Subject: Uncrewed vehicle for net canisters

Hello,

We protect depots and airfields from small drones. We need an uncrewed four-wheel electric ground vehicle, driven by radio and video, that brings two net canisters within range and carries 100 kg of kit on an open deck. We expect to take sixty a year.

It should do 10 km/h, turn on the spot, climb a 30° slope fully loaded, and drive for two hours at walking pace on soft ground. If power or radio fails, it must stop and hold on that slope. We need 180 mm of clearance under the hull. It must pass a 1,250 mm gate and travel in a bay 1,600 mm long and 1,100 mm high. Our ramp limits its empty mass to 210 kg.

In use, the camera's lens must be at least 1,000 mm above ground. Our flat satellite terminal (299 x 259 x 22 mm, 1.1 kg) needs open sky.

The sealed canisters are ours: 0.85 kg each and 85 mm across. Each has a 44 mm spigot, 55 mm long, with a 38 mm groove 6.6 mm wide, centred 43 mm from the spigot's foot, where a 12 mm plug stands out. We change them in the field without tools, and set their mean aim by hand between 20° and 40°.

Expect rain, mud and dust, from -20 to 40 °C; electrics and drives should meet IP54. Each towing point must pass our 45 mm hook and take 1,500 N. A lashing point sees 600 N, up and inward at 45°. People will push the camera's support forward with 300 N and the launcher sideways with 250 N.

We aim at a build cost of €18,000, without canisters, radio and terminal. The builder is a sheet-metal and welding shop. Its press brake folds up to 1,500 mm, and tooling may cost €10,000 in all.

Regards

# The design

## What the wheels have to do

The mass budget is 165 kg, but a sum over the pieces comes to about 189 kg. I size the drive for that plus the load: 289 kg, or 709 N a wheel.

- **30° slope:** 289 x 9.81 x sin 30° = 1,418 N. On 500 mm tyres that averages 89 Nm a wheel.
- **Turn on the spot:** wheels stand 900 mm apart across and 880 mm along. At a grip of 0.8, each tyre has 567 N of friction. Balancing drive against sideways scrub leaves 396 N along the tyre, or 99 Nm.
- **Speed:** 10 km/h needs about 106 rpm.

On the slope the lower wheels carry more than that average, an estimated 125 Nm, so the slope sets the drive's short-time torque.

## Keeping hull and deck clear

| Choice | Taken | Weighed | Why it loses |
|---|---|---|---|
| Drive | A motor in each wheel | Two motors with chains in the hull | Fewer motors, but chains need tension and oil, and four turning shafts need seals in the tub |
| Steering | Different speeds left and right | Steered front wheels | At 25° of lock the tyre's edge moves in 83 mm; the hull is 66 mm away. It can't turn on the spot |
| Camera | Folding arch | Fixed frame with the lens at 1,000 mm | The tray's edge stands 157 mm above the lens, so it would reach 1,157 mm, over the transport height |
| Launcher | Front corner of the deck | On the arch | 6 kg at 0.6 m adds 35 Nm to the 49 that a strut must carry when the arch is folded |
| Hull | Welded steel sheet | Welded aluminium | Lighter, but dearer; the mass limit leaves room for steel |

The hull is 600 mm wide. Wings carry the deck out over the wheels, on gussets and channels.

## A drive that comes off from outside

The motor gives 15 Nm steady at 620 rpm and 33 Nm peak. A 24-tooth sun drives three 57-tooth planets in a fixed carrier, and they drive a 138-tooth ring in the wheel. The ratio is 138/24 = 5.75. At 95% efficiency the wheel gets 82 Nm steady and 180 Nm peak. Climbing and turning are thus short-time duties.

The fixed axle also takes the gears' reaction: 180 + 33 = 213 Nm. At its 19.6 mm waist that gives 144 MPa of torsion, and at the cable slot, an open ring 8 mm thick and 51 mm round without the keyway opposite, 3T/Lt² gives about 196 MPa, so it is 42CrMo4. Bending, notches and fatigue aren't in these sums and must be worked out before the axle's release. The wheel runs on a 6206 and a 6303, 110 mm apart between centres. One nut clamps the whole stack of inner rings and spacers.

A spring-applied 32 Nm brake acts on the rotor. Through the gears, four brakes hold 4 x 32 x 5.75 / 0.25 = 2,940 N, against 1,418 N on the slope.

The stator is shrunk 0.1 mm onto aluminium. From 20 to -20 °C it loses about 126 x 11e-6 x 40 = 0.055 mm of grip, so a key carries its torque.

Four M8 nuts release the wheel while the gearbox stays shut. At 12 kN a stud and a friction of 0.15, they carry 4 x 12,000 x 0.106 x 0.15 = 763 Nm.

## A tub and rim from folded sheet

One 2 mm sheet forms nose, floor and tail; the sides are 1.5 mm. A folded beam crosses the hull at each axle line and, with the floor, makes a box against the wheels' overhang. The longest fold is 986 mm.

The rim has a 12 mm lip over the lashing slots. A strap pulls inward with 424 N on the 20.5 mm strip above a 108 mm slot. Taken as fixed at its ends, that strip sees 424 x 108 / 8 = 5.7 Nm. Flat, it would reach about 420 MPa; with the lip it sees about 80 MPa.

## An arch that lies down

The legs turn 86° forward. Four 8 mm index pins lock them upright. A 300 N push at the crossbar, 501 mm above the pivots, makes 150 Nm; even the nearest pin alone would see 32 MPa of shear.

The pivots stand 159 mm above the side rims. The heels reach 134 mm below them, which leaves the 25 mm that a finger needs above the rims through the whole swing. With pivots at 82 mm the heels would swing past the rims 2 mm away, and the folded legs would lie close to them. The legs' shoes still pass the feet 2 mm apart, so until a guard covers their edges, hands stay on the crossbar while the arch turns.

The feet are thus 220 mm tall up to the pivots. The same push, 722 mm above the deck, makes 217 Nm and pulls each foot's rear bolt with 217 / 0.1 / 2 = 1,085 N. At 21.5 mm from the middle of the upright, that bends the foot's 5 mm base with 23 Nm. If only 50 mm of its length carries this, it sees about 112 MPa.

Disc springs press a friction washer at each pivot with 5 kN. At a friction of 0.5 and a mean radius of 13.7 mm, two pivots hold 68 Nm, so the dry arch stays where it is let go. Shims set the actual pull. Below a friction of 0.5 x 49 / 68 = 0.36, which rain and mud can bring about, it would fall on whoever folds it. A gas strut must therefore carry its weight; its force and its room beside a leg have to be worked out.

## Two nets on one hand-set column

The column tilts between two slotted cheeks and is clamped by two star knobs. Its sockets are 84 mm apart, less than the 85 mm canisters need side by side. I tilt one 10° down and the other 10° up, which spreads the canisters apart.

A thumb screw in the groove retains each canister. Sideways, 250 N at the column's top, 337 mm above the deck, makes 84 Nm. Over bolts 92 mm apart that is about 460 N a bolt, before prying by the cheeks' feet. A 4 mm backing plate lies under the deck there.

## Processes for sixty a year

A pressure die for one wheel cover could use up the tooling money, so the round castings are sand cast.

| Pieces | Material | Process and what it asks |
|---|---|---|
| Sheet of hull, deck, rims, arch, launcher | S235 | Laser, brake, weld; inside radii of at least one thickness |
| Lids, tray, pod floor, column covers | 5052-H32 | Laser, some folded; screwed on |
| Wheel covers, rotor disc | A356 | Sand cast; seats turned |
| Rim halves | 5052-H32 | Spun; split so the tyre goes on |
| Axle; ring gear | 42CrMo4 | Turned, spline hobbed; turned, teeth broached |
| Sun, planets | 16MnCr5 | Hobbed, case-hardened |
| Axle housing, wheel shell, stator carrier | 6061-T6 | Turned |
| Pivot bush | Acetal | Turned |

Motors, brakes, bearings, seals, tyres, battery, controllers, computer, camera and switches are bought.

## Power, stopping and cables

At walking pace, 1.4 m/s, with a rolling resistance of 0.15, the vehicle needs 425 x 1.4 = 595 W. At 75% efficiency, and with the electronics, that is about 880 W. A 51.2 V, 50 Ah battery holds 2,560 Wh, or 2.9 hours before turns and hills.

The stop button breaks the supply of the contactor's and brake relay's coils, the controller enables and the launcher. The brakes then drop without any software. A key switch and a guarded switch also lie in the launcher's supply.

Motor and brake leads meet in one plug at each axle's inner end. Launcher and arch cables run in ducts under the right wing to sockets in the deck. The arch's cable leaves through the hollow stop of its right leg.

## Building and service

Hull, arch and column are welded and coated first. Each drive is built on its axle from the inside out, pushed into its housing and held by two screws from below. Wheels follow, then battery and equipment plate through the hatches, then arch, launcher and lids. Canisters go in last, after the stop chain has been tested.

## Check against the brief

| Target | Verdict |
|---|---|
| 100 kg on deck | To be tested. Spread over the front lid alone, it could sag that lid about 11 mm by bending; the lid needs ribs, still to be sized, and until then heavy kit belongs over the bulkhead and hull walls |
| 10 km/h | To be tested; 10.1 on the tyre's nominal diameter, but a rolling radius under about 247 mm misses it and calls for a faster motor winding |
| Turn on the spot | Met for short periods: 99 Nm needed, 180 available |
| Climb 30° | To be tested for heat; the average, even without rolling resistance, is above the steady 82 Nm |
| Stop and hold | Brakes met, 2,940 N against 1,418; the tyres need a grip of tan 30° = 0.58; response to radio loss to be tested |
| Two hours | To be tested; 2.9 by the sum, but less at -20 °C, for which the battery's capacity must be obtained |
| Radio and video | To be tested; the buyer must name the range |
| Clearance 180 mm | 200 on unloaded tyres; not shown under load, where they may flatten by 20 mm at most: their pressure has to be worked out |
| Gate 1,250 mm | Met, 1,108 over tyre and side pockets |
| Bay 1,600 x 1,100 mm | Met, 1,429 long with tow eyes and about 1,025 high, folded; kit must first be cleared from under the arch, which the buyer has yet to accept |
| Empty mass 210 kg | To be weighed; budget 165, sum of pieces about 189 |
| Lens 1,000 mm; terminal | Met, 1,209; the terminal lies on top, with only the thin whip antenna rising beside it |
| Canisters; aim 20° to 40° | Met; socket 44.4 mm wide and, with its squeezed gasket, 55 deep, thumb screw 43 from its floor; changed by hand, mean aim 18° to 43° |
| IP54, -20 to 40 °C | To be tested; the pod is only a rain hood over sealed units |
| Tow 1,500 N, 45 mm hook | Hook met, 54 mm eye; ring at about 110 MPa, pull to be tested |
| Lashing 600 N, arch 300 N, launcher 250 N | To be tested as whole load paths |
| Press brake 1,500 mm | Met, 986 |
| €18,000; tooling €10,000 | Not costed; steel sheet, sand castings and spun rims serve both, but quotes are needed before release |

One trade-off remains: hub drives weigh more than chains. The climb stays open: the buyer must say how long the slope is, and if a heat run of that length fails, the motor needs a higher steady rating.

Open points, not yet in the model that follows:

- **Gas strut for the arch:** without it, safe folding in rain and mud is missed, which holds up the arch's release.
- **Guard at the arch's feet:** it has to be drawn before that release too.
- **Ribs under the front lid:** they have to be sized and drawn before that lid alone may carry the 100 kg.

design.py (build123d, millimetres) builds the pieces and their assembly, and ends with product, the parts list, where each made piece names the folder of its shop programs. Its other words: bodies: what moves as one, the first standing still; joins: how the copies of a body hold; joints: a tree, each at 0 in the pose drawn; stops: copies that meet at the end of a range; couples: gears, screws, belts and cables; rolls: how it runs on the floor; cables: drawn only; order: each copy with the way it comes from, and how far; show: about six seconds of the product at work; along: threaded on before the wire is fixed; carries: the load of its use; yearly: how many are made in a year; spec: the ratings, loads, sizes and flows of such a product; drives: what moves each axis; tools: tool points with their payload. Part 1 of 4:

FILE: design.py
"""Uncrewed four-wheel carrier with a camera arch and two net canisters. Nose toward -y, left side toward +x."""

import math
from math import cos, hypot, radians, sin, tan

from build123d import *


# ---- Hull
HULL_W = 600
HULL_T, WALL_T = 2, 1.5  # belly and side plates
HULL_INSIDE = HULL_W / 2 - WALL_T
NOSE_Y, TAIL_Y, SEAM_Y = -660, 620, 25
BELLY_Z, KNUCKLE_Z, DECK_Z = 200, 392, 552
BELLY_HALF = 482
RAKE = (KNUCKLE_Z - BELLY_Z) / (-NOSE_Y - BELLY_HALF)
TAIL_KNUCKLE_Z = BELLY_Z + (TAIL_Y - BELLY_HALF) * RAKE  # the tail is raked like the nose
BELLY_LINE = [(NOSE_Y, DECK_Z), (NOSE_Y, KNUCKLE_Z), (-BELLY_HALF, BELLY_Z), (BELLY_HALF, BELLY_Z), (TAIL_Y, TAIL_KNUCKLE_Z), (TAIL_Y, DECK_Z)]
FLOOR_Z = BELLY_Z + HULL_T
LAMP_X, LAMP_Z, LAMP_D, LAMP_SCREW_X = 183, 489, 24, 31
LAMP_FLANGE, LAMP_GASKET, LAMP_SET, LAMP_BOSS = (82, 34), 1.5, 1.2, 9  # two bosses on the lamp limit its gasket's squeeze
TOW_T, TOW_R, TOW_EYE, TOW_Z, TOW_REACH = 6, 39, 54, 433, 40
TOW_X = [-297, -105, 105, 297]
RIB_DEPTH = 45  # behind the two inner eyes
PANEL_Z, PANEL_HOLE, VENT_HOLE = 470, 22.4, 12.4  # switches in the tail
ISOLATOR_X, RELEASE_X, KEY_X, CHARGE_X, VENT_X = -107, 0, 70, 150, 220
ISOLATOR_BLOCK, STOP_BLOCK, KEY_BLOCK, PANEL_STEM = (56, 56, 52), (45, 30, 44), (45, 30, 38), 16
BULKHEAD_T, GROMMET_HOLE, GROMMET_BORE = 1.5, 26, 20  # plugs and ring lugs pass the grommets
MEMBER_W, MEMBER_H, MEMBER_TOP, MEMBER_Y = 50, 30, 305, 196
BEAM_OUT, BEAM_IN = 40, 72  # the webs of a box with the floor, from the axle toward the hull's end and toward its middle
BEAM_WINDOW, BEAM_WINDOW_PITCH, HAND_HOLE, HAND_HOLE_X = (125, 56), 160, (105, 60), 222
DOUBLER_T = 6
WELD_NUT, WELD_NUT_HOLE, WELD_NUT_COLLAR = (10, 17, 8), 12.5, 1.15  # DIN 929: thread, flats and height; the hole for its centring collar, and that collar's height
DUCT_W, DUCT_H, DUCT_HOLE, DUCT_Z = 36, 24, 14, 540  # under the right wing
GUSSET_Y, GUSSET_ROOT, GUSSET_TIP = [-200, 150], 30, 3
BEARER_W, BEARER_H, BEARER_TIP, BEARER_TAPER = 36, 20, 6, 50  # under the bolts of the arch
BACKING, BACKING_T, BACKING_WINDOW = (216, 160), 4, (100, 50)  # under the launcher

# ---- Deck, rim and lids
DECK_T, DECK_HALF_W, DECK_HALF_L = 1.5, 526, 660
DECK_TOP = DECK_Z + DECK_T
RIM_T, RIM_H, CORNER_X, CORNER_Y, RIM_RETURN = 2, 63, 68, 54, 30
RIM_TOP = DECK_Z + RIM_H
WING = DECK_HALF_W - RIM_T - HULL_W / 2
DRAIN_D, DRAIN_X, DRAIN_Y = 12, 505, [-570, 0, 590]
RIM_JOINT_Y = DECK_HALF_L - CORNER_Y - RIM_RETURN
RIM_LINE = [(-DECK_HALF_W, -RIM_JOINT_Y), (-DECK_HALF_W, CORNER_Y - DECK_HALF_L), (CORNER_X - DECK_HALF_W, -DECK_HALF_L),
            (DECK_HALF_W - CORNER_X, -DECK_HALF_L), (DECK_HALF_W, CORNER_Y - DECK_HALF_L), (DECK_HALF_W, -RIM_JOINT_Y)]
SLOT_L, SLOT_W, SLOT_UP, FRONT_SLOT_PITCH, SIDE_SLOT_PITCH, SIDE_SLOT_Y = 108, 13, 36, 226, 258, -99
LEDGE_HALF, LEDGE_W = 430, 45
LIP_W, LIP_END = 12, 410  # the rim's top is folded in over the lashing slots, as far back as the arch
STOP_BUTTON_AT = (-180, 638)  # on the rear ledge
POCKET_L, POCKET_W, POCKET_H, POCKET_Z, POCKET_Y = 155, 48, 32, 565, [-478, 308]
SWITCH_W, SWITCH_H, SWITCH_X, SWITCH_Y, SWITCH_FOOT, SWITCH_SCREW = 104, 56, 340, 620, 32, 20
TOGGLE_X, TOGGLE_UP = -32, 35
TOGGLE, TOGGLE_LEAD = (16, 28, 22), 10
FRONT_HATCH, FRONT_HATCH_Y = (464, 590), -295
REAR_HATCH, REAR_HATCH_Y = (340, 500), 320
LID_T, LID_LAP, LID_PITCH = 2.5, 26, 135
GASKET_T, GASKET_SET, RIVET_HEAD, RIVET_HOLE = 2, 1.4, 13, 9  # the lids seat on the heads of their rivet nuts
LID_Z = DECK_TOP + GASKET_SET
GLAND_HOLE, WASHER_T, WASHER_SET = 12.4, 1, 0.8  # glands, vents and switches sit on rubber washers
DECK_GLANDS = [(-245, 604), (270, 604)]  # close under the ledge, for stop button and safety switch
DECK_SOCKETS = [(-498, -260), (-408, 495)]  # over the ducts, for launcher and arch
SOCKET_BOSS_THREAD, SOCKET_BOSS_D, SOCKET_BOSS_L, DECK_PLUG_END = (16, 1.5), 24, 8, 38
SOCKET_BOSS = [(SOCKET_BOSS_THREAD[0], 0), (SOCKET_BOSS_D, 0, 0.5), (SOCKET_BOSS_D, SOCKET_BOSS_L, 0.5), (SOCKET_BOSS_THREAD[0], SOCKET_BOSS_L)]

# ---- Battery and electrics
BATTERY, BATTERY_Y = (420, 280, 170), -180
RAIL_X, RAIL_W, RAIL_H, RAIL_L, PAD_T, PAD_SET = 150, 50, 15, 350, 4, 2.8
RAIL_TOP = FLOOR_Z + RAIL_H
BATTERY_Z = RAIL_TOP + PAD_SET
BATTERY_STUD_Y, BATTERY_STUD_H, HANDLE_X, HANDLE = 110, 12, 188, (120, 36, 14)  # the handles' opening and bar
BATTERY_PLAY, BATTERY_STOP = 1, (90, 22, 45)
STRAP_W, STRAP_T, STRAP_FOOT, STRAP_SCREW_Y = 30, 2, 32, 159
PLATE, PLATE_Y, PLATE_T, PLATE_SCREW_X = (330, 480), 315, 3, 152
PLATE_TOP = MEMBER_TOP + PLATE_T
POWER_Z, SOCKET_Z = PLATE_TOP + 15, PLATE_TOP + 20
FUSE, FUSE_AT = (36, 80, 30), (-120, 135)
BRANCH_FUSE, BRANCH_FUSE_AT = (26, 50, 22), (-140, 520)
BUSBAR, BUSBAR_AT = (26, 80, 24), (-60, 135)
CONVERTER, CONVERTER_AT = (110, 74, 32), (75, 130)
COMPUTER, COMPUTER_AT = (96, 80, 40), (112, 265)
CONTROLLER, CONTROLLER_AT = (120, 110, 40), [(-75, 420), (75, 420)]
CONTACTOR, CONTACTOR_AT = (76, 54, 56), (-80, 515)
BRAKE_RELAY, BRAKE_RELAY_AT = (96, 60, 36), (75, 515)
WHEEL_SOCKETS_Y = (-44, -23)  # in the controller's side, for the front and the rear wheel
FUSE_STUDS, BUSBAR_STUDS = [(0, -22), (0, 22)], [(0, y) for y in (-30, -10, 10, 30)]  # terminals and sockets look up, with room for lugs and plugs
CONVERTER_STUDS, COMPUTER_STUDS = [(x, 24) for x in (-40, -20, 0, 20, 40)], [(x, 22) for x in (-30, 0, 30)]
BRAKE_OUTPUTS, RELAY_INPUTS = [(x, -14) for x in (-36, 36, -12, 12)], [(x, 14) for x in (-30, 0, 30)]
BOARD, BOARD_AT, BOARD_T, BOARD_HOLES, BOARD_UP = (120, 80), (-30, 265), 1.6, (110, 70), 8
BOARD_Z = MEMBER_TOP + BOARD_UP
FRONT_PLUGS = {"lamps": -42, "launcher": -26, "safety": -6, "supply": 18, "computer": 40}
REAR_PLUGS = {"right drive": -40, "stop": -24, "key": -6, "coils": 16, "left drive": 38}
HOOD_W, HOOD_H, HOOD_T, HOOD_FOOT, HOOD_SCREW_X = 128, 32, 1.5, 17, 73
GROMMETS = {"plus": (FUSE_AT[0], 445), "minus": (BUSBAR_AT[0], 445), "charge": (190, POWER_Z), "right wheel": (-235, SOCKET_Z),
            "left wheel": (235, SOCKET_Z), "lamps": (-276, 405), "launcher": (-276, 440)}
CLIP, CLIP_UP, CLIP_Y = (12, 14, 10), 5, [-150, -400]

# ---- Wheels. The stations z of a wheel's pieces count outward from the hull wall.
TYRE_D, TYRE_W, TYRE_MID, LUG_ROWS, LUG_H = 500, 168, 150, 28, 14
AXLE_Y, AXLE_Z = 440, TYRE_D / 2
BEAD_D, RIM_W, FLANGE_H, SEAT_W, SEAT_TAPER, HUMP_D, HUMP_W, BARREL_D = 253.2, 127, 14, 12.5, 5, 254, 6, 250
RIM_SHEET, RIM_BEND, SPLIT_Z = 3, 6, 176  # two spun halves, screwed together from behind, so that they can't be parted on the vehicle
RIM_PCD, RIM_SCREWS, STUD_PCD, STUDS, PILOT_D, PILOT_PLAY = 221, 8, 212, 4, 192, 0.6
WHEEL_NUT = (8, 13, 17.9, 7.6, 9.4)  # DIN 6926: thread, flats, flange, height of steel and of all; 18 N m give 12 kN, and 90 MPa under the flange
BARE_DISC, BARE_SPOT = BARREL_D - 2 * (RIM_BEND + RIM_SHEET), 19  # no coat between hub and rim halves within that diameter, nor under the nuts
RIM_DEPTHS = {"inner": SPLIT_Z - TYRE_MID + RIM_W / 2, "outer": TYRE_MID + RIM_W / 2 - SPLIT_Z}
WHEEL_FACE = SPLIT_Z - RIM_SHEET
VALVE_Z, VALVE_ANGLE, VALVE_HOLE, VALVE_IN = 190, 195, 8.3, 14
BEARINGS = {"6206": (30, 62, 16), "6905": (25, 42, 9), "6303": (17, 47, 14), "6001": (12, 28, 8)}  # ISO 15
MODULE, SUN_TEETH, PLANET_TEETH, BACKLASH = 1.5, 24, 57, 0.1  # 5.75 : 1
RING_TEETH = SUN_TEETH + 2 * PLANET_TEETH
ORBIT = MODULE * (SUN_TEETH + PLANET_TEETH) / 2
GEAR_Z, GEAR_W, RING_Z, RING_W, RING_D = 148, 11, 147, 13, 234
GEAR_END, RING_END = GEAR_Z + GEAR_W, RING_Z + RING_W
PLANET_WINDOWS = (56, 8, 16)  # circle, count and diameter
PARTITION_T, GEAR_SEAL = 3, (32, 42, 4)  # they shut the greased gear room off from motor and brake
PARTITION_Z = RING_Z - PARTITION_T
INNER_BEARING_Z, ROTOR_BEARING_Z, PLANET_BEARING_Z, OUTER_BEARING_Z = 62, (109, 123), 150, 173
OUTER_BEARING_END = OUTER_BEARING_Z + BEARINGS["6303"][2]
SPACER_Z, SPACER_L, SLEEVE_Z = (104, 118), 5, 132
SPACER_BORE, SPACER_D, SPACER_FLANGE = 25.1, 29.5, (38, 2.2)  # the first spacer's flange bears on the stator carrier, inside the rotor's hub
CARRIER_Z, CARRIER_T, CARRIER_LEAD_IN = 160, 12, 0.5
# An involute spline with teeth of full depth, which centres the carrier on its flanks. With three teeth in four bearing they see 35 MPa in a turn on the spot,
# and 65 at the peak of 213 N m
SPLINE_TEETH, SPLINE_MODULE, SPLINE_ANGLE, SPLINE_PLAY, SPLINE_BORE, SPLINE_HUB_ROOT = 42, 0.5, 25, 0.02, 20.1, 22.2
SPLINE_ROOT = SPLINE_MODULE * (SPLINE_TEETH - 2.5)
RUN_OUT, RUN_OUT_R = (19.6, 150, 157), 3  # a rounded waist under the sun sleeve, for the hob
CARRIER_END = CARRIER_Z + CARRIER_T
HOUSING_END, HOUSING_FLANGE, HOUSING_SPIGOT, HOUSING_PCD, SPIGOT_D, HOUSING_D = 50, 10, 14, 72, 50, 52
HOUSING_REBATE = (86, 1.6)  # for an O-ring 86 x 2, outside the screws
COLLAR_BORE, COLLAR_START, COLLAR_GROOVE = 43.5, 44, (40.3, 45.6, 48.25)  # for an O-ring 40 x 2 on the axle
AXLE_SCREW_Z, AXLE_SCREW_SEAT = (20, 36), (15, 24.5)  # two M8 from below draw the axle against its bore; their spot faces
SEAL_WASHERS = {8: (8.7, 14, 1), 10: (10.7, 16, 1.5)}  # bonded seals
TAIL_KEY, TAIL_KEY_Z = (10, 8, 40, 5), 14  # width, height, length and depth in the shaft, to DIN 6885
STATOR_KEY, STATOR_KEY_Z = (8, 7, 22, 4), 91
CABLE_BORE, CABLE_BORE_END, CABLE_SLOT, CABLE_SLOT_Z = 14, 98, (20, 10), 88
AXLE_START, AXLE_END = -HOUSING_SPIGOT, 204.5
WHEEL_SOCKET_L, WHEEL_PLUG_L, WHEEL_PLUG_D = 18, 38, 24  # the socket seals the axle's bore
NOSE_THREAD = (16, 1.5, 186.8, AXLE_END)
NOSE_RELIEF, AXLE_COLLAR = (13.7, 184.3, NOSE_THREAD[2]), (COLLAR_BORE - 0.1, HOUSING_END)
TAIL_D, SEAT_D, NECK_D = 34.93, 30, SPLINE_MODULE * (SPLINE_TEETH + 2)  # the tail slides into a bore of 35
SEAL, SEAL_Z = (40, 52, 7), 53  # DIN 3760 AS; its track is hardened, and is the shoulder of the 6206
AXLE_SEATS = [(TAIL_D, AXLE_START, COLLAR_START), (SEAL[0], AXLE_COLLAR[1], INNER_BEARING_Z), (SEAT_D, INNER_BEARING_Z, 103.5), (25, 103.5, 131.5), (NECK_D, 131.5, 171.5),
              (17, 171.5, NOSE_RELIEF[1])]
LABYRINTH = (HOUSING_D + 1, 45, HOUSING_END + 1)  # the cover's boss reaches over the housing, with grease in the gap
HUB_CAP, HUB_END, RUBBER_FIT = (40, 7), 207, 0.3  # seals and cap are that much over their bores
BONDED = 0.03  # play of a bearing that is bonded into aluminium with retaining compound for 180 C
COVER_Z, COVER_SEAT, COVER_D, COVER_PCD, COVER_SCREWS = 79, 84, 250, 228, 8
SHELL_BORE, SHELL_D, SHELL_END, WAIST = 208, 240, 169.5, (216, 98, 129)
DRUM_SEAL_CHAMFER, DRUM_SCREW_SEAT = 2.6, (10.5, 165)  # an O-ring is squeezed between shell, ring gear and cover; the counterbores also take the rim screws' heads
OUTER_WEB, GREASE_PLUG, GREASE_PLUG_R = (175.5, 180), (8, 1), 78
STATOR_Z, STACK, STATOR_D, STATOR_BORE, STATOR_GRIP, STATOR_FLOOR, CARRIER_FOOT = 106, 25, 170, 126, 0.1, 98, 78  # the stator is shrunk on
STACK_KEY, STACK_KEY_Z = (4, 4, 20, 2.5), STATOR_Z + STACK / 2  # DIN 6885; it carries the stator's torque when frost eases the grip
MAGNET_D, ROTOR_D, ROTOR_Z, DISC_Z, DISC_TOP, ROTOR_PCD, ROTOR_SCREWS = 171.6, 194, 105, 137, 140, 186, 6
DISC_HUB_D, DISC_HUB_Z, DISC_FLATS, DISC_FLATS_END = 54, 105, 50, 131
CIRCLIP, CIRCLIP_GROOVE = (36, 1.75), (44.5, ROTOR_BEARING_Z[0] - 1.85, ROTOR_BEARING_Z[0])  # DIN 472 for a bore of 42
SUN_SEAT, SUN_GRIP, SUN_BORE = (31.5, 134.5, 142.5), 0.08, 25.4
BRAKE_Z, BRAKE_D, BRAKE_L, BRAKE_PCD = 104, 114, 30, 96
BRAKE_LEAD, LEAD_Z, LEAD_R = (37, 26), 93, 68

# Half sections as (diameter, z) or (diameter, z, chamfer)
AXLE = [(CABLE_BORE, AXLE_START, 0.5), (*AXLE_SEATS[0][:2], 1), AXLE_SEATS[0][::2],
        (AXLE_COLLAR[0], COLLAR_START, 0.5), (AXLE_COLLAR[0], COLLAR_GROOVE[1]), COLLAR_GROOVE[:2], COLLAR_GROOVE[::2], (AXLE_COLLAR[0], COLLAR_GROOVE[2]),
        (*AXLE_COLLAR, 0.5), *(corner for d, start, end in AXLE_SEATS[1:5] for corner in ((d, start), (d, end, 0.8))),
        AXLE_SEATS[5][:2], AXLE_SEATS[5][::2], NOSE_RELIEF[:2], NOSE_RELIEF[::2], (NOSE_THREAD[0], NOSE_RELIEF[2]), (NOSE_THREAD[0], AXLE_END, 1), (0, AXLE_END),
        (0, CABLE_BORE_END + 2.5), (CABLE_BORE, CABLE_BORE_END)]
HOUSING = [(35, -HOUSING_SPIGOT, 0.5), (49.95, -HOUSING_SPIGOT, 1), (49.95, 0), (HOUSING_REBATE[0], 0, 0.3), HOUSING_REBATE, (92, HOUSING_REBATE[1], 0.3),
           (92, HOUSING_FLANGE, 1), (HOUSING_D, HOUSING_FLANGE, 1), (HOUSING_D, HOUSING_END, 1), (COLLAR_BORE, HOUSING_END, 1), (COLLAR_BORE, COLLAR_START), (35, COLLAR_START, 0.5)]
INNER_COVER = [(*LABYRINTH[:2], 0.5), (76, LABYRINTH[1], 2), (76, COVER_Z, 4), (COVER_D, COVER_Z, 0.5), (COVER_D, COVER_SEAT, 0.3), (SHELL_BORE - 0.1, COVER_SEAT),
               (SHELL_BORE - 0.1, COVER_SEAT + 5, 1), (200, COVER_SEAT + 5), (200, COVER_Z + 4), (62 + BONDED, COVER_Z + 4, 1), (62 + BONDED, INNER_BEARING_Z),
               (SEAL[1], INNER_BEARING_Z, 0.8), (SEAL[1], SEAL_Z), (44, SEAL_Z), (44, LABYRINTH[2]), LABYRINTH[::2]]
SHELL = [(214.6, COVER_SEAT), (SHELL_D, COVER_SEAT, 0.5), (SHELL_D, WAIST[1]), WAIST[:2], WAIST[::2], (SHELL_D, WAIST[2]), (SHELL_D, SHELL_END, 1), (RING_D, SHELL_END, 1),
         (RING_D, PARTITION_Z), (SHELL_BORE, PARTITION_Z, 0.5), (SHELL_BORE, COVER_SEAT + 2, 0.5), (214.6, COVER_SEAT + 2)]
OUTER_COVER = [(198, RING_END), (RING_D - 0.1, RING_END, DRUM_SEAL_CHAMFER), (RING_D - 0.1, WHEEL_FACE, 0.8), (PILOT_D, WHEEL_FACE), (PILOT_D, OUTER_WEB[1], 1), (62, OUTER_WEB[1], 4),
               (62, HUB_END, 3), (HUB_CAP[0], HUB_END, 0.8), (HUB_CAP[0], OUTER_BEARING_END), (47 + BONDED, OUTER_BEARING_END), (47 + BONDED, OUTER_WEB[0], 0.8),
               (178, OUTER_WEB[0]), (194, 167)]
STATOR_CARRIER = [(30.02, CARRIER_FOOT, 0.8), (42, CARRIER_FOOT, 0.5), (42, STATOR_FLOOR), (132, STATOR_FLOOR, 0.5), (132, STATOR_Z, 0.3), (STATOR_BORE + STATOR_GRIP, STATOR_Z),
                  (STATOR_BORE + STATOR_GRIP, STATOR_Z + STACK, 1), (116, STATOR_Z + STACK, 0.5), (116, BRAKE_Z), (30.02, BRAKE_Z)]
ROTOR_DISC = [(42 + BONDED, DISC_HUB_Z, 0.5), (DISC_HUB_D, DISC_HUB_Z, 1), (DISC_HUB_D, DISC_Z - 2), (MAGNET_D - 0.05, DISC_Z - 2, 0.5), (MAGNET_D - 0.05, DISC_Z), (ROTOR_D, DISC_Z),
              (ROTOR_D, DISC_TOP, 0.3), (DISC_HUB_D, DISC_TOP), (DISC_HUB_D, SUN_SEAT[2], 0.5), (*SUN_SEAT[::2], 0.5), SUN_SEAT[:2], (29.6, SUN_SEAT[1]), (29.6, SLEEVE_Z + 0.8),
              (38, SLEEVE_Z + 0.8), (38, SLEEVE_Z), (42 + BONDED, SLEEVE_Z), (42 + BONDED, CIRCLIP_GROOVE[2]), CIRCLIP_GROOVE[::2], CIRCLIP_GROOVE[:2], (42 + BONDED, CIRCLIP_GROOVE[1])]
SUN = [(SUN_BORE, SUN_SEAT[1], 0.3), (SUN_SEAT[0] + SUN_GRIP, SUN_SEAT[1], 0.4), (SUN_SEAT[0] + SUN_GRIP, SUN_SEAT[2]), (GEAR_SEAL[0], SUN_SEAT[2] + 0.8), (GEAR_SEAL[0], GEAR_Z),
       (MODULE * (SUN_TEETH + 2), GEAR_Z, 0.5), (MODULE * (SUN_TEETH + 2), GEAR_END, 0.5), (SUN_BORE, GEAR_END, 0.3)]
PLANET = [(27.98, GEAR_Z, 0.4), (MODULE * (PLANET_TEETH + 2), GEAR_Z, 0.5), (MODULE * (PLANET_TEETH + 2), GEAR_END, 0.5), (24, GEAR_END, 0.3), (24, GEAR_END - 1), (27.98, GEAR_END - 1, 0.4)]
RING = [(MODULE * (RING_TEETH - 2.2), RING_Z), (RING_D - 0.2, RING_Z, 0.4), (RING_D - 0.2, RING_END, 0.4), (MODULE * (RING_TEETH - 2.2), RING_END)]
# Only the 6001's outer ring is pressed; its inner ring slides on a g6 journal, and the pin's head clamps it on the washer
PIN_JOURNAL, PIN_STEP, PIN_SEAT, PIN_GRIP = 11.99, CARRIER_Z - 0.5, 11.5, 0.04
PLANET_PIN = [(0, GEAR_Z), (16, GEAR_Z, 0.4), (16, PLANET_BEARING_Z), (PIN_JOURNAL, PLANET_BEARING_Z), (PIN_JOURNAL, PIN_STEP), (PIN_SEAT + PIN_GRIP, PIN_STEP),
              (PIN_SEAT + PIN_GRIP, CARRIER_END, 0.8), (0, CARRIER_END)]
# The bearing nut, at 40 N m, clamps 6303, shim, planet carrier, sleeve, rotor bearings, spacers, stator carrier and 6206 against the seal's track with 14 kN;
# the axle's other shoulders stay 0.5 clear
SPACER = [(SPACER_BORE, 0, 0.3), (SPACER_D, 0, 0.3), (SPACER_D, SPACER_L, 0.3), (SPACER_BORE, SPACER_L, 0.3)]
STATOR_SPACER = [SPACER[0], (SPACER_FLANGE[0], 0, 0.3), (*SPACER_FLANGE, 0.3), (SPACER_D, SPACER_FLANGE[1]), *SPACER[2:]]
SLEEVE = [(NECK_D + 0.1, 0, 0.3), (29, 0, 0.3), (29, 2, 0.3), (SUN_BORE - 0.6, 2), (SUN_BORE - 0.6, CARRIER_Z - SLEEVE_Z, 0.2), (NECK_D + 0.1, CARRIER_Z - SLEEVE_Z, 0.2)]

# ---- Arch. Legs, shoes and feet count from the pivot.
PIVOT_Y, PIVOT_Z = 495, 774  # the heels reach 134 below the pivots, and keep a finger's room of 25 above the rims
FOLD, FOLD_PLAY = 86, 0.4  # the stops leave over 100 between lens and lid
LEG_X, LEG_T, LEG_FLANGE, LEG_DEPTH, LEG_DOWN, KNEE_UP = 522, 2, 38, 140, 114, 137
LEG_SLOT, LOWER_SLOTS, UPPER_SLOTS = (70, 22), [63, 112], [(55, 66), (125, 56), (195, 46)]
BAR, BAR_WALL, BAR_Y, BAR_TOP, BAR_HALF = 35, 2, 520, 1293, 381
LEAN = math.degrees(math.atan2(LEG_X - BAR_HALF, BAR_TOP - PIVOT_Z - KNEE_UP))
UPPER_L = hypot(LEG_X - BAR_HALF, BAR_TOP - PIVOT_Z - KNEE_UP)
BAR_END = BAR_HALF - LEG_T / cos(radians(LEAN)) + BAR / 2 * tan(radians(LEAN))
WHIP_X, WHIP_L = -232, 270
BAR_HOLES, BAR_HOLE_D = [-370, WHIP_X, -55], 16
SHOE_X, SHOE_T, SHOE_UP = LEG_X - LEG_FLANGE, 6, 25
FRICTION_WASHER = (12.3, 38, 2)  # between bare faces of shoe and foot; at 5 kN the two pivots hold 68 N m, against 49 of the folded arch's weight
FOOT_X, FOOT_T, FOOT_R, FOOT_L, FOOT_UP, FOOT_BASE, FOOT_BOLT = SHOE_X - FRICTION_WASHER[2], 5, 6, 150, 19, 60, (24, 50)
FOOT_SLOT = 14  # across the deck, for the width of the welded arch; flange nuts bridge it
STOP_R, STOP_ANGLE, STOP_D, SLOT_PLAY = 50, 220, 18, 0.8
STOP_AT = (STOP_R * cos(radians(STOP_ANGLE)), STOP_R * sin(radians(STOP_ANGLE)))
INDEX_PINS, INDEX_D, INDEX_STROKE = [(50, -78.4), (-25, -100)], 8, 8  # when the arch is folded, the first pin shoots under the leg's heel
INDEX_HOLE = INDEX_D + 0.4
BOSS_D, BOSS_L, BOSS_THREAD = 20, 15, 12  # for index pins, stops and whip; welded on the side where it stands proud
BOSS = [(BOSS_THREAD, 0), (BOSS_D, 0, 0.5), (BOSS_D, BOSS_L, 1), (BOSS_THREAD, BOSS_L)]
THRUST_WASHER, SPRING_ROOM = (12.2, 25, 3), 26  # washer, disc springs and shim lie in the tube, under the screw's head
DISC_SPRING, DISC_SPRING_CONE, SPRING_PAIRS, SPRING_SQUEEZE = (12.2, 25, 1.5), 0.55, 4, 1.4  # DIN 2093 A 25, nested pairs in series: 5 kN, at 64 % of their travel
SPRING_FREE = SPRING_PAIRS * (2 * DISC_SPRING[2] + DISC_SPRING_CONE)
SPRING_FITTED = SPRING_FREE - SPRING_SQUEEZE
PIVOT_SHIM = (12.1, 18, 0.5)  # picked so that the upright arch starts at a pull of 120 to 140 N on the crossbar; 0.1 more on both sides adds 9 N
SPRING_SEAT = round(LEG_FLANGE - PIVOT_SHIM[2] - SPRING_FITTED - THRUST_WASHER[2], 1)
PIVOT_TUBE = [(16, 0, 0.5), (32, 0, 2), (32, 37.7, 0.5), (SPRING_ROOM, 37.7, 0.3), (SPRING_ROOM, SPRING_SEAT), (16, SPRING_SEAT, 0.3)]  # the weld under the friction washer is dressed flush
BUSH = [(12.15, 0.5, 0.3), (16.1, 0.5, 0.3), (16.1, SPRING_SEAT - 0.5, 0.8), (12.15, SPRING_SEAT - 0.5, 0.5)]
SLEEVE_L, SLEEVE_RELIEF = 44, (9.4, -2.7, 0)
CABLE_SLEEVE = [(5.5, -BOSS_L, 0.3), (BOSS_THREAD, -BOSS_L, 1.2), (BOSS_THREAD, SLEEVE_RELIEF[1]), SLEEVE_RELIEF[:2], SLEEVE_RELIEF[::2], (STOP_D, 0, 0.3),
                (STOP_D, SLEEVE_L, 1.5), (5.5, SLEEVE_L, 0.3)]
SLEEVE_FLATS, SLEEVE_FLATS_L = 15, 10
LEG_CLIPS = [(-42, 88), (-12, 260)]  # in the right lower and upper leg

# ---- Camera pod and tray. The pod counts from the foot of its front wall. It is a rain hood over sealed units; its floor and the tray drain at their open corners
POD_Y, POD_Z, POD_W, POD_L, POD_H, POD_BEVEL, POD_T = 382, 1124, 244, 300, 160, 45, 1.5
POD_LINE = [(POD_W / 2, 0), (POD_W / 2, POD_H - POD_BEVEL), (POD_W / 2 - POD_BEVEL, POD_H), (POD_BEVEL - POD_W / 2, POD_H), (-POD_W / 2, POD_H - POD_BEVEL), (-POD_W / 2, 0)]
POD_LIP, POD_SCREW_UP, POD_SCREW_X, POD_SCREW_Y = 21, 10, 78, [70, 270]
VISOR_Y, VISOR_EAVE = (-3, 112), 6  # a sheet over the roof ahead of the crossbar, whose eaves stand out past the walls
VISOR_SCREWS = [(s * 35, y) for s in (-1, 1) for y in (20, 90)]
LENS_UP, LENS_D, POD_PORT = 85, 76, 112
FACE, FACE_T, FACE_R, FACE_SCREWS, FACE_SINK = (146, 130), 8, 5, (104, 108), (8, 4.4)
FACE_GASKET, FACE_SET, FACE_WASHER = 1, 0.8, 9  # four washers limit the gasket's squeeze
FACE_Y = POD_Y - FACE_SET
BEZEL_PCD, GLASS = 100, (88, 3)
BEZEL = [(GLASS[0] + 0.4, 0), (112, 0, 0.5), (112, 12, 1.5), (92, 12), (80, 6), (80, GLASS[1] + 0.2), (GLASS[0] + 0.4, GLASS[1] + 0.2)]
POD_UNIT, POD_UNIT_X, POD_UNIT_UP, POD_GLAND = (84, 70, 28), 55, 65, (-30, 215)
TRAY, TRAY_H, TRAY_T, TRAY_Y, TRAY_Z = (394, 335), 26, 2, 538, 1340
TRAY_BOLT_Y, TRAY_BOLT_UP, CHEEK_T, CHEEK_DOWN, WEB_H = [-102, -38, 118], 15, 2.5, 63, 36
CHEEK_SLOT = [(TRAY_BOLT_Y[0], TRAY_BOLT_UP), (-62, -13), (30, -22)]  # the tray's first screw stands at its front end, and a stop screw at its rear end
FOLDED_PLAY = 0.4  # a side, before coating, where one folded piece goes into another
CHEEK_X = TRAY[0] / 2 + FOLDED_PLAY
TERMINAL, TERMINAL_SCREWS = (299, 259, 22), (240, 200)

# ---- Launcher. Its pieces count from the elevation pivot, with the canisters toward -y. The column only keeps rain off two sealed jacks, and drains at its heel
LAUNCHER_X, LAUNCHER_Y, LAUNCHER_Z, ELEVATION, ELEVATION_RANGE = -412, -350, 574, 18, 25
BASE_W, BASE_T, BASE_BACK, HORN_R, HORN_TIP, HORN_FOOT, KNOB_R = 150, 3, 30, 186, 61, 42, 158
BASE_ROWS = (-160, -45)
BASE_BOLTS = [(x, y) for x in (-46, 46) for y in BASE_ROWS]
BACKING_AT = (-(HULL_W + BACKING[0]) / 2, LAUNCHER_Y + sum(BASE_ROWS) / 2)
SLIDE_WASHER = (12.5, 20, 1)  # nylon, on the cradle at pivot and knob
CRADLE_GAP = SLIDE_WASHER[2] + FOLDED_PLAY
TRUNNION_D, TRUNNION_NECK = 12, CRADLE_GAP + BASE_T + 0.4  # clamped to the cradle, and free in the horn
TRUNNION_L = TRUNNION_NECK + 1.5
TRUNNION = [(6.2, 0, 0.3), (TRUNNION_D, 0, 0.3), (TRUNNION_D, TRUNNION_NECK), (16, TRUNNION_NECK), (16, TRUNNION_L, 0.4), (6.2, TRUNNION_L, 0.3)]
CRADLE_W, CRADLE_TOP, CRADLE_FRONT, CRADLE_LIP = BASE_W - 2 * (BASE_T + CRADLE_GAP), 16, 178, 14
COLUMN_W, COLUMN_T, COLUMN_FLANGE, COLUMN_COVER_T = 88, 2, 24, 2
COLUMN_FRONT, COLUMN_BACK, COLUMN_TOP, COLUMN_RIDGE, COLUMN_HEEL = -107, 92, 298, 324, 85
COLUMN_LINE = [(CRADLE_LIP, CRADLE_TOP), (COLUMN_BACK, COLUMN_HEEL), (COLUMN_BACK, COLUMN_RIDGE), (COLUMN_FRONT + COLUMN_FLANGE + 2, COLUMN_TOP), (COLUMN_FRONT, COLUMN_TOP)]
COLUMN_SCREW_IN, FRONT_SCREWS, BACK_SCREWS = 14, [40, 88, 218, 276], [115, 165, 245, 294]
COLUMN_SCREWS = [(COLUMN_FRONT + COLUMN_SCREW_IN, z) for z in FRONT_SCREWS] + [(COLUMN_BACK - COLUMN_SCREW_IN, z) for z in BACK_SCREWS]
COLUMN_GLAND = (-10, 38)
COVER_FOOT, COVER_LIP, COVER_PROUD = CRADLE_TOP + 3, 12, 4  # the right cover is folded round the front corner, and stands above the roof there
SOCKETS = [(72, -10), (156, 10)]  # height on the front wall, and angle to its normal
SOCKET_D, SPIGOT, SOCKET_FLOOR, SHOULDER_Z, THUMB_Z = 58, 44, -20, 35, 23  # the canister's seat
SOCKET_GASKET, SOCKET_GASKET_SET = (45.5, 56, 2), 1.4  # on the mouth, squeezed by the canister's shoulder; a spent canister stays in as the cap
SOCKET_MOUTH = SHOULDER_Z - SOCKET_GASKET_SET
SOCKET_DRAIN, SOCKET_DRAIN_Z, SOCKET_DRAIN_DEPTH = 6, SOCKET_FLOOR + 2, 12  # from below into the corner of bore and floor, the lowest point at every elevation
HEEL_DRAIN, HEEL_DRAIN_IN = 10, 18  # a notch at the heel's foot, and a hole short of its bend
SPIGOT_GROOVE, THUMB_L = (38, 6.6), 12  # the thumb screw's tip stands in a groove of the spigot
SOCKET_BACK, JACK_THREAD, JACK_END, PLUG = -26, (20, 1.5), -42, (12, 10)  # the canister plugs in as it is pushed home
JACK_SEAL, JACK_GROOVE = (PLUG[0], 1.5), (14.4, SOCKET_FLOOR - 3.5, SOCKET_FLOOR - 1.5)  # an O-ring in the jack's mouth closes round the plug
SOCKET = [(JACK_THREAD[0], SOCKET_BACK), (SOCKET_D, SOCKET_BACK, 1), (SOCKET_D, SOCKET_MOUTH, 1), (SPIGOT + 0.4, SOCKET_MOUTH, 1), (SPIGOT + 0.4, SOCKET_FLOOR),
          (JACK_THREAD[0], SOCKET_FLOOR)]
COLLAR_D, COLLAR_Z, COLLAR_END, CAP_D, CAP_END = 85, 138, 186, 52, 220

CLEAR = {3: 3.4, 4: 4.5, 5: 5.5, 6: 6.6, 8: 9, 10: 11}
CLINCH = {4: (5.4, 7.9, 2), 5: (6.4, 8.7, 2), 6: (8.7, 11, 4)}  # shank, body, height
PITCH = {3: 0.5, 4: 0.7, 5: 0.8, 6: 1, 8: 1.25, 10: 1.5, 12: 1.75}
SIDES = (-1, 1)
X, Y, Z = Vector(1, 0, 0), Vector(0, 1, 0), Vector(0, 0, 1)
ON_BASE = (Align.CENTER, Align.CENTER, Align.MIN)


# ---- Outlines and sheet metal features
def polar(radius, angle):
    return (radius * cos(radians(angle)), radius * sin(radians(angle)))


def circle_of(pcd, count, start=0):
    return [polar(pcd / 2, start + k * 360 / count) for k in range(count)]


def corners(width, length):
    return [(sx * width / 2, sy * length / 2) for sx in SIDES for sy in SIDES]


def outline(points, radius=0):
    """A face through (x, y) or (x, y, corner radius)."""
    spots, ends = [Vector(*p[:2]) for p in points], []
    for k, here in enumerate(spots):
        r = points[k][2] if len(points[k]) > 2 else radius
        back, on = (spots[k - 1] - here).normalized(), (spots[(k + 1) % len(spots)] - here).normalized()
        half = math.acos(max(-1, back.dot(on))) / 2
        ends.append((here + back * r / tan(half), here + (back + on).normalized() * (r / sin(half) - r), here + on * r / tan(half)) if r else (here, None, here))
    edges = []
    for k, (first, middle, last) in enumerate(ends):
        if middle is not None:
            edges.append(Edge.make_three_point_arc(first, middle, last))
        if (ends[(k + 1) % len(ends)][0] - last).length > 1e-6:
            edges.append(Edge.make_line(last, ends[(k + 1) % len(ends)][0]))
    face = Face(Wire(edges))
    return face if face.normal_at().Z > 0 else -face


def beside(line, gap):
    """The open line moved to its left."""
    ways = [(Vector(*b) - Vector(*a)).normalized() for a, b in zip(line, line[1:])]
    lefts = [Z.cross(w) for w in (ways[0], *ways, ways[-1])]
    return [tuple(Vector(*p) + (a + b) * gap / (1 + a.dot(b)))[:2] for p, a, b in zip(line, lefts, lefts[1:])]


def bent(line, t):
    """The section of a sheet that lies left of the line, with inside radii of one thickness."""
    turns = [(Vector(*b) - Vector(*a)).cross(Vector(*c) - Vector(*b)).Z > 0 for a, b, c in zip(line, line[1:], line[2:])]
    near, far = [0, *(2 * t if left else t for left in turns), 0], [0, *(t if left else 2 * t for left in turns), 0]
    return outline([(*p, r) for p, r in zip(line, near)] + [(*p, r) for p, r in zip(beside(line, t), far)][::-1])


def fold(plane, a, b, t, radius=None):
    """Adds a square bend along a to b of the sheet that lies on the plane, and gives the outer face of the flange, left of that edge."""
    start, end, up = plane.from_local_coords(a), plane.from_local_coords(b), plane.z_dir
    along, outer = (end - start).normalized(), t + (radius or t)
    revolve(Face(Wire.make_polygon([start, end, end + up * t, start + up * t])), Axis(start + up * outer, along), 90)
    return Plane(start + (up + up.cross(along)) * outer, x_dir=along, z_dir=along.cross(up))


def wall(plane, a, b, t, height, past=0.0):
    """Adds a plain flange of that outside height, which runs past its bend at both ends to close the corners."""
    face, length = fold(plane, a, b, t), math.dist(a, b)
    extrude(face * outline([(-past, 0), (length + past, 0), (length + past, height - 2 * t, 1), (-past, height - 2 * t, 1)]), t)


def pan(width, length, height, t, walls=range(4)):
    """Adds a folded pan by its outside sizes; the walls count from -x by +y and +x to -y."""
    x, y = width / 2 - 2 * t, length / 2 - 2 * t
    rim = [(-x, -y), (-x, y), (x, y), (x, -y)]
    extrude(outline(rim), t)
    for k in walls:
        wall(Plane.XY, rim[k], rim[(k + 1) % 4], t, height, t - 0.2)


def chamfered(section):
    """A half section as plain (diameter, z) corners."""
    spots, out = [Vector(p[0] / 2, p[1]) for p in section], []
    for k, here in enumerate(spots):
        legs = [here + (spots[n % len(spots)] - here).normalized() * section[k][2] for n in (k - 1, k + 1)] if len(section[k]) > 2 else [here]
        out += [(round(2 * p.X, 3), round(p.Y, 3)) for p in legs]
    return out


def half(section):
    return Plane.XZ * outline([(d / 2, z) for d, z in chamfered(section)])


def tooth_side(teeth, radius, thinner, module, pressure):
    """Half the angle of an involute tooth at that radius."""
    involute = lambda a: tan(a) - a
    base = module * teeth / 2 * cos(radians(pressure))
    return math.degrees((math.pi * module / 2 - thinner) / (module * teeth) + involute(radians(pressure)) - involute(math.acos(min(1, base / radius))))


def gear(teeth, root, tip, thinner, module=MODULE, pressure=20):
    """The outline of a spur gear or a spline with a tooth on +x."""
    low, edges = max(root, module * teeth / 2 * cos(radians(pressure))), []
    flank = [(r, tooth_side(teeth, r, thinner, module, pressure)) for r in (low, (2 * low + tip) / 3, tip)]
    for k in range(teeth):
        middle, step = k * 360 / teeth, 360 / teeth
        rise, fall = [polar(r, middle - a) for r, a in flank], [polar(r, middle + a) for r, a in flank[::-1]]
        foot, next_foot = polar(root, middle + flank[0][1]), polar(root, middle + step - flank[0][1])
        edges += [Edge.make_three_point_arc(*rise), Edge.make_line(rise[-1], fall[0]), Edge.make_three_point_arc(*fall), Edge.make_line(foot, next_foot)]
        if low > root:
            edges += [Edge.make_line(fall[-1], foot), Edge.make_line(next_foot, polar(low, middle + step - flank[0][1]))]
    return Face(Wire(edges))


def hatch_screws(hatch):
    x, y = hatch[0] / 2 + LID_LAP / 2, hatch[1] / 2 + LID_LAP / 2
    across, along = math.ceil(2 * x / LID_PITCH), math.ceil(2 * y / LID_PITCH)
    return [(s * x, y * (2 * k / along - 1)) for s in SIDES for k in range(along + 1)] + [(x * (2 * k / across - 1), s * y) for s in SIDES for k in range(1, across)]


def unit_screws(size):
    """The two tapped holes under a bought box, along its longer side."""
    return [(s * (size[0] / 2 - 12), 0) if size[0] > size[1] else (0, s * (size[1] / 2 - 12)) for s in SIDES]


def shifted(points, by):
    return [(x + by[0], y + by[1]) for x, y in points]


LID_SCREWS = shifted(hatch_screws(FRONT_HATCH), (0, FRONT_HATCH_Y)) + shifted(hatch_screws(REAR_HATCH), (0, REAR_HATCH_Y))
FOOT_BOLTS = [(s * (FOOT_X - FOOT_BOLT[0]), PIVOT_Y + k * FOOT_BOLT[1]) for s in SIDES for k in SIDES]
HORN_BOLTS = shifted(BASE_BOLTS, (LAUNCHER_X, LAUNCHER_Y))
BEARERS = [(s, PIVOT_Y + k * FOOT_BOLT[1]) for s in SIDES for k in SIDES]
DRAINS = [(s * DRAIN_X, y) for s in SIDES for y in DRAIN_Y]
HOUSING_SCREWS = circle_of(HOUSING_PCD, 4, 45)
STACK_KEYWAY = Plane((STACK_KEY[3] - STATOR_BORE / 2, 0, STACK_KEY_Z), x_dir=Z, z_dir=-X)
PLATE_SCREWS = [(s * PLATE_SCREW_X, y) for s in SIDES for y in (MEMBER_Y, AXLE_Y)]
UNITS = [(FUSE, FUSE_AT), (BRANCH_FUSE, BRANCH_FUSE_AT), (BUSBAR, BUSBAR_AT), (CONVERTER, CONVERTER_AT), (COMPUTER, COMPUTER_AT), (CONTACTOR, CONTACTOR_AT),
         (BRAKE_RELAY, BRAKE_RELAY_AT), *((CONTROLLER, at) for at in CONTROLLER_AT)]
UNIT_SCREWS = [p for size, at in UNITS for p in shifted(unit_screws(size), at)]
STANDOFFS = shifted(corners(*BOARD_HOLES), BOARD_AT)
HOOD_SCREWS = shifted([(s * HOOD_SCREW_X, 0) for s in SIDES], BOARD_AT)
LAMP_SCREWS = [(s * LAMP_X + k * LAMP_SCREW_X, LAMP_Z) for s in SIDES for k in SIDES]
POD_UNIT_SCREWS = [p for s in SIDES for p in shifted(unit_screws(POD_UNIT), (s * POD_UNIT_X, POD_UNIT_UP))]
SWITCH_SCREWS = [(s * 22 + 8, SWITCH_SCREW) for s in SIDES]
COVER_HOLES, COVER_TAP = circle_of(COVER_PCD, COVER_SCREWS), (5, 9.5, 11.5)
RIM_HOLES, DRUM_TAP = circle_of(RIM_PCD, RIM_SCREWS, VALVE_ANGLE + 180 / RIM_SCREWS), (5, 10.5, 12.5)
STUD_HOLES = circle_of(STUD_PCD, STUDS, VALVE_ANGLE + 180 / STUDS)
BEZEL_HOLES, BEZEL_TAP = circle_of(BEZEL_PCD, 4), (3, 6.5, 8)
ROTOR_HOLES, BRAKE_HOLES, PLANETS = circle_of(ROTOR_PCD, ROTOR_SCREWS), circle_of(BRAKE_PCD, 3, 60), circle_of(2 * ORBIT, 3)

TERMINAL_PLUG = (POD_GLAND[0], POD_Y + POD_GLAND[1] - TRAY_Y)


# ---- Hull and deck
def make_belly():
    """Nose, floor and tail in one sheet."""
    with BuildPart() as belly:
        extrude(Plane.YZ * bent(BELLY_LINE, HULL_T), HULL_W / 2, both=True)
        with Locations(Plane.XZ.offset(-NOSE_Y)):
            with Locations([(s * LAMP_X, LAMP_Z) for s in SIDES]):
                Hole(LAMP_D / 2 + 0.2, HULL_T)
            with Locations(LAMP_SCREWS):
                Hole(CLEAR[5] / 2, HULL_T)
        with Locations(Plane.XZ.offset(-TAIL_Y)):
            with Locations([(x, PANEL_Z) for x in (ISOLATOR_X, RELEASE_X, KEY_X, CHARGE_X)]):
                Hole(PANEL_HOLE / 2, HULL_T)
            with Locations((VENT_X, PANEL_Z)):
                Hole(VENT_HOLE / 2, HULL_T)
    return belly.part


def side_plate(edge, axle_y, duct_y):
    top, knuckle, corner = edge
    with BuildPart() as side:
        with BuildSketch():
            add(outline([top, (*knuckle, HULL_T), (*corner, HULL_T), (SEAM_Y, FLOOR_Z), (SEAM_Y, DECK_Z)]))
            with Locations((axle_y, AXLE_Z)):
                Circle(SPIGOT_D / 2 + 0.5, mode=Mode.SUBTRACT)
                with Locations(HOUSING_SCREWS):
                    Circle(CLEAR[10] / 2, mode=Mode.SUBTRACT)
            with Locations((duct_y, DUCT_Z)):
                Circle(DUCT_HOLE / 2, mode=Mode.SUBTRACT)  # into the duct on the right, and plugged on the left
        extrude(amount=WALL_T)
    return side.part


def make_front_side():
    return side_plate(beside(BELLY_LINE, HULL_T)[:3], -AXLE_Y, DECK_SOCKETS[0][1])


def make_rear_side():
    return side_plate(beside(BELLY_LINE, HULL_T)[:2:-1], AXLE_Y, DECK_SOCKETS[1][1])


def make_doubler():  # closes the end of the axle beam; the side plate is clamped between it and the axle housing
    low, top, near, far = FLOOR_Z - AXLE_Z, MEMBER_TOP - WALL_T - AXLE_Z, BEAM_OUT - WALL_T, WALL_T - BEAM_IN
    with BuildPart() as doubler:
        with BuildSketch():
            add(outline([(far, low), (near, low), (near, top), (far, top)], 2))
            with Locations((-51, (low + top) / 2)):
                SlotOverall(76, 20, rotation=90, mode=Mode.SUBTRACT)
        extrude(amount=DOUBLER_T)
        Hole(SPIGOT_D / 2)
        with Locations(HOUSING_SCREWS):
            Hole(WELD_NUT_HOLE / 2)
    return doubler.part


def make_axle_beam():
    """Two webs down to the floor, with its back on top at z = 0: it takes the wheels' overhung moments in shear"""
    low = FLOOR_Z - MEMBER_TOP
    with BuildPart() as beam:
        extrude(Plane.YZ * bent([(BEAM_OUT, low), (BEAM_OUT, 0), (-BEAM_IN, 0), (-BEAM_IN, low)], WALL_T), HULL_INSIDE, both=True)
        with BuildSketch(Plane.XZ):
            with Locations((0, low / 2)):
                with GridLocations(BEAM_WINDOW_PITCH, 0, 3, 1):
                    RectangleRounded(*BEAM_WINDOW, 25)
        extrude(amount=2 * BEAM_IN, both=True, mode=Mode.SUBTRACT)
        with BuildSketch():
            with Locations([(s * HAND_HOLE_X, -10) for s in SIDES]):
                RectangleRounded(*HAND_HOLE, 15)
        extrude(amount=-WALL_T, mode=Mode.SUBTRACT)
        with Locations([(s * PLATE_SCREW_X, 0) for s in SIDES]):
            Hole(CLINCH[6][0] / 2, WALL_T)
        with Locations([p for x, y in CONTROLLER_AT for p in shifted(unit_screws(CONTROLLER), (x, y - AXLE_Y))]):
            Hole(7, WALL_T)  # for the heads of the controllers' screws
    return beam.part


def make_bulkhead():
    with BuildPart() as bulkhead:
        with BuildSketch():
            add(outline([(-HULL_INSIDE, FLOOR_Z), (HULL_INSIDE, FLOOR_Z), (HULL_INSIDE, DECK_Z), (-HULL_INSIDE, DECK_Z)], 3))
            with Locations([(s * 135, 262) for s in SIDES]):
                RectangleRounded(230, 66, 30, mode=Mode.SUBTRACT)
            with Locations((115, 440)):
                RectangleRounded(280, 160, 30, mode=Mode.SUBTRACT)
            with Locations((-198, 440)):
                RectangleRounded(90, 160, 30, mode=Mode.SUBTRACT)
            with Locations(list(GROMMETS.values())):
                Circle(GROMMET_HOLE / 2, mode=Mode.SUBTRACT)
        extrude(amount=BULKHEAD_T)
    return bulkhead.part


def channel(width, height, length, hole_x):
    """A channel along x with its back on top at z = 0, and holes for two clinch nuts."""
    with BuildPart() as piece:
        extrude(Plane.YZ * bent([(width / 2, -height), (width / 2, 0), (-width / 2, 0), (-width / 2, -height)], HULL_T), length / 2, both=True)
        with Locations([(s * hole_x, 0) for s in SIDES]):
            Hole(CLINCH[6][0] / 2, HULL_T)
    return piece.part


def make_cross_member():
    return channel(MEMBER_W, MEMBER_H, 2 * HULL_INSIDE, PLATE_SCREW_X)


def make_battery_rail():
    return channel(RAIL_W, RAIL_H, RAIL_L, STRAP_SCREW_Y)


def make_tow_eye():
    with BuildPart() as eye:
        with BuildSketch():
            with Locations((TOW_REACH, 0)):
                Circle(TOW_R)
            add(outline([(0, -TOW_R), (10, -TOW_R, 2), (14, 6 - TOW_R), (TOW_REACH, 6 - TOW_R), (TOW_REACH, TOW_R - 6), (14, TOW_R - 6), (10, TOW_R + 2, 2), (0, TOW_R + 2)]))
            with Locations((TOW_REACH, 0)):
                Circle(TOW_EYE / 2, mode=Mode.SUBTRACT)
        extrude(amount=TOW_T)
    return eye.part


def make_nose_rib():
    top, (y, z) = beside(BELLY_LINE, HULL_T)[:2]
    with BuildPart() as rib:
        extrude(outline([top, (y, z, HULL_T), (y + RIB_DEPTH, z - RIB_DEPTH * RAKE, 2), (y + RIB_DEPTH, DECK_Z)]), HULL_T)
    return rib.part


def make_gusset():
    with BuildPart() as gusset:
        extrude(outline([(0, 0), (0, -GUSSET_ROOT), (WING, -GUSSET_TIP, 2), (WING, 0)]), HULL_T)
    return gusset.part


def make_bearer():  # a channel from the side plate to the rim, with its back against the deck
    t = HULL_T
    y, deep, tip = BEARER_W / 2 - 2 * t, BEARER_H - 2 * t, BEARER_TIP - 2 * t
    with BuildPart() as bearer:
        extrude(outline([(0, -y), (WING, -y), (WING, y), (0, y)]), t)
        flange = fold(Plane.XY, (0, y), (WING, y), t)
        extrude(flange * outline([(0, 0), (WING, 0), (WING, tip, 1), (WING - BEARER_TAPER, deep), (0, deep)]), t)
        flange = fold(Plane.XY, (WING, -y), (0, -y), t)
        extrude(flange * outline([(0, 0), (WING, 0), (WING, deep), (BEARER_TAPER, deep), (0, tip, 1)]), t)
        with BuildSketch():
            with Locations((FOOT_X - FOOT_BOLT[0] - HULL_W / 2, 0)):
                SlotOverall(FOOT_SLOT, CLEAR[8])
        extrude(amount=t, mode=Mode.SUBTRACT)
    return bearer.part


def make_cable_duct():
    """Open toward +x, where it is welded to the side plate, and seam welded under the deck: it is part of the tub"""
    x, y = 2 * WALL_T + 4 - WING, DUCT_W / 2 - 2 * WALL_T
    with BuildPart() as duct:
        extrude(outline([(x, -y), (x, y), (0, y), (0, -y)]), WALL_T)
        wall(Plane.XY, (x, -y), (x, y), WALL_T, DUCT_H, WALL_T - 0.2)
        wall(Plane.XY, (x, y), (0, y), WALL_T, DUCT_H)
        wall(Plane.XY, (0, -y), (x, -y), WALL_T, DUCT_H)
    return duct.part


def make_socket_boss():
    return turned(SOCKET_BOSS)


def make_battery_stop():  # stands on the floor at each end of the battery
    y, depth, height = BATTERY_STOP[0] / 2, *BATTERY_STOP[1:]
    with BuildPart() as stop:
        extrude(bent([(depth, y), (0, y), (0, -y), (depth, -y)], WALL_T), height)
    return stop.part


def make_backing_plate():
    with BuildPart() as plate:
        with BuildSketch():
            RectangleRounded(*BACKING, 8)
            RectangleRounded(*BACKING_WINDOW, 20, mode=Mode.SUBTRACT)
            with Locations(shifted(HORN_BOLTS, (-BACKING_AT[0], -BACKING_AT[1]))):
                Circle(CLEAR[8] / 2, mode=Mode.SUBTRACT)
        extrude(amount=BACKING_T)
    return plate.part


def make_deck():
    front = beside(RIM_LINE, RIM_T)[1:-1]
    with BuildPart() as deck:
        with BuildSketch():
            add(outline(front + [(-x, -y) for x, y in front], RIM_T))
            for hatch, y in ((FRONT_HATCH, FRONT_HATCH_Y), (REAR_HATCH, REAR_HATCH_Y)):
                with Locations((0, y)):
                    RectangleRounded(*hatch, 4, mode=Mode.SUBTRACT)
            for spots, d in ((LID_SCREWS, RIVET_HOLE), (HORN_BOLTS, CLEAR[8]), (DECK_GLANDS, GLAND_HOLE), (DECK_SOCKETS, SOCKET_BOSS_THREAD[0] + 1), (DRAINS, DRAIN_D)):
                with Locations(spots):
                    Circle(d / 2, mode=Mode.SUBTRACT)
            with Locations(FOOT_BOLTS):
                SlotOverall(FOOT_SLOT, CLEAR[8], mode=Mode.SUBTRACT)
        extrude(amount=DECK_T)
    return deck.part


def end_rim(ledge):
    """The rim across the front, with its top edge folded in by that much."""
    face, bend_z = Plane((0, -DECK_HALF_L, 0), x_dir=-X, z_dir=Y), RIM_H - 2 * RIM_T
    with BuildPart() as rim:
        extrude(bent(RIM_LINE, RIM_T), RIM_H)
        with BuildSketch(face):
            with Locations((0, RIM_H)):
                Rectangle(2 * LEDGE_HALF, 4 * RIM_T)
            with Locations([(s * (LEDGE_HALF + 1.5), RIM_H) for s in SIDES]):
                SlotOverall(16, 3, rotation=90)
        extrude(amount=RIM_T, mode=Mode.SUBTRACT)
        wall(face, (-LEDGE_HALF, bend_z), (LEDGE_HALF, bend_z), RIM_T, ledge)
    return rim.part


def make_front_rim():
    with BuildPart() as rim:
        add(end_rim(LIP_W))
        with BuildSketch(Plane.XZ.offset(DECK_HALF_L)):
            with Locations((0, SLOT_UP)):
                with GridLocations(FRONT_SLOT_PITCH, 0, 4, 1):
                    SlotOverall(SLOT_L, SLOT_W)
        extrude(amount=-RIM_T, mode=Mode.SUBTRACT)
    return rim.part


def make_rear_rim():
    """Drawn like the front rim, and turned round; its ledge carries the stop button and the safety switch."""
    with BuildPart() as rim:
        add(end_rim(LEDGE_W))
        with Locations((-STOP_BUTTON_AT[0], -STOP_BUTTON_AT[1], RIM_H)):
            Hole(PANEL_HOLE / 2, RIM_T)
        with Locations([(-SWITCH_X - x, -SWITCH_Y - y, RIM_H) for x, y in SWITCH_SCREWS]):
            Hole(CLINCH[5][0] / 2, RIM_T)
        with Locations((-SWITCH_X - TOGGLE_X, -SWITCH_Y - SWITCH_SCREW, RIM_H)):
            Hole(TOGGLE_LEAD / 2, RIM_T)
    return rim.part


def make_side_rim():
    """The right one, with its outer face on z = 0."""
    bend_z = RIM_H - 2 * RIM_T
    with BuildPart() as rim:
        with BuildSketch():
            add(outline([(-RIM_JOINT_Y, 0), (RIM_JOINT_Y, 0), (RIM_JOINT_Y, RIM_H), (LIP_END + 1.5, RIM_H), (LIP_END + 1.5, bend_z), (-RIM_JOINT_Y, bend_z)]))
            with Locations((LIP_END + 1.5, RIM_H)):
                SlotOverall(16, 3, rotation=90, mode=Mode.SUBTRACT)
            with Locations((SIDE_SLOT_Y, SLOT_UP)):
                with GridLocations(SIDE_SLOT_PITCH, 0, 4, 1):
                    SlotOverall(SLOT_L, SLOT_W, mode=Mode.SUBTRACT)
        extrude(amount=RIM_T)
        wall(Plane.XY, (-RIM_JOINT_Y, bend_z), (LIP_END, bend_z), RIM_T, LIP_W)
    return rim.part


def make_left_side_rim():
    with BuildPart() as rim:
        add(make_side_rim())
        mirror(about=Plane.XY, mode=Mode.REPLACE)
    return rim.part
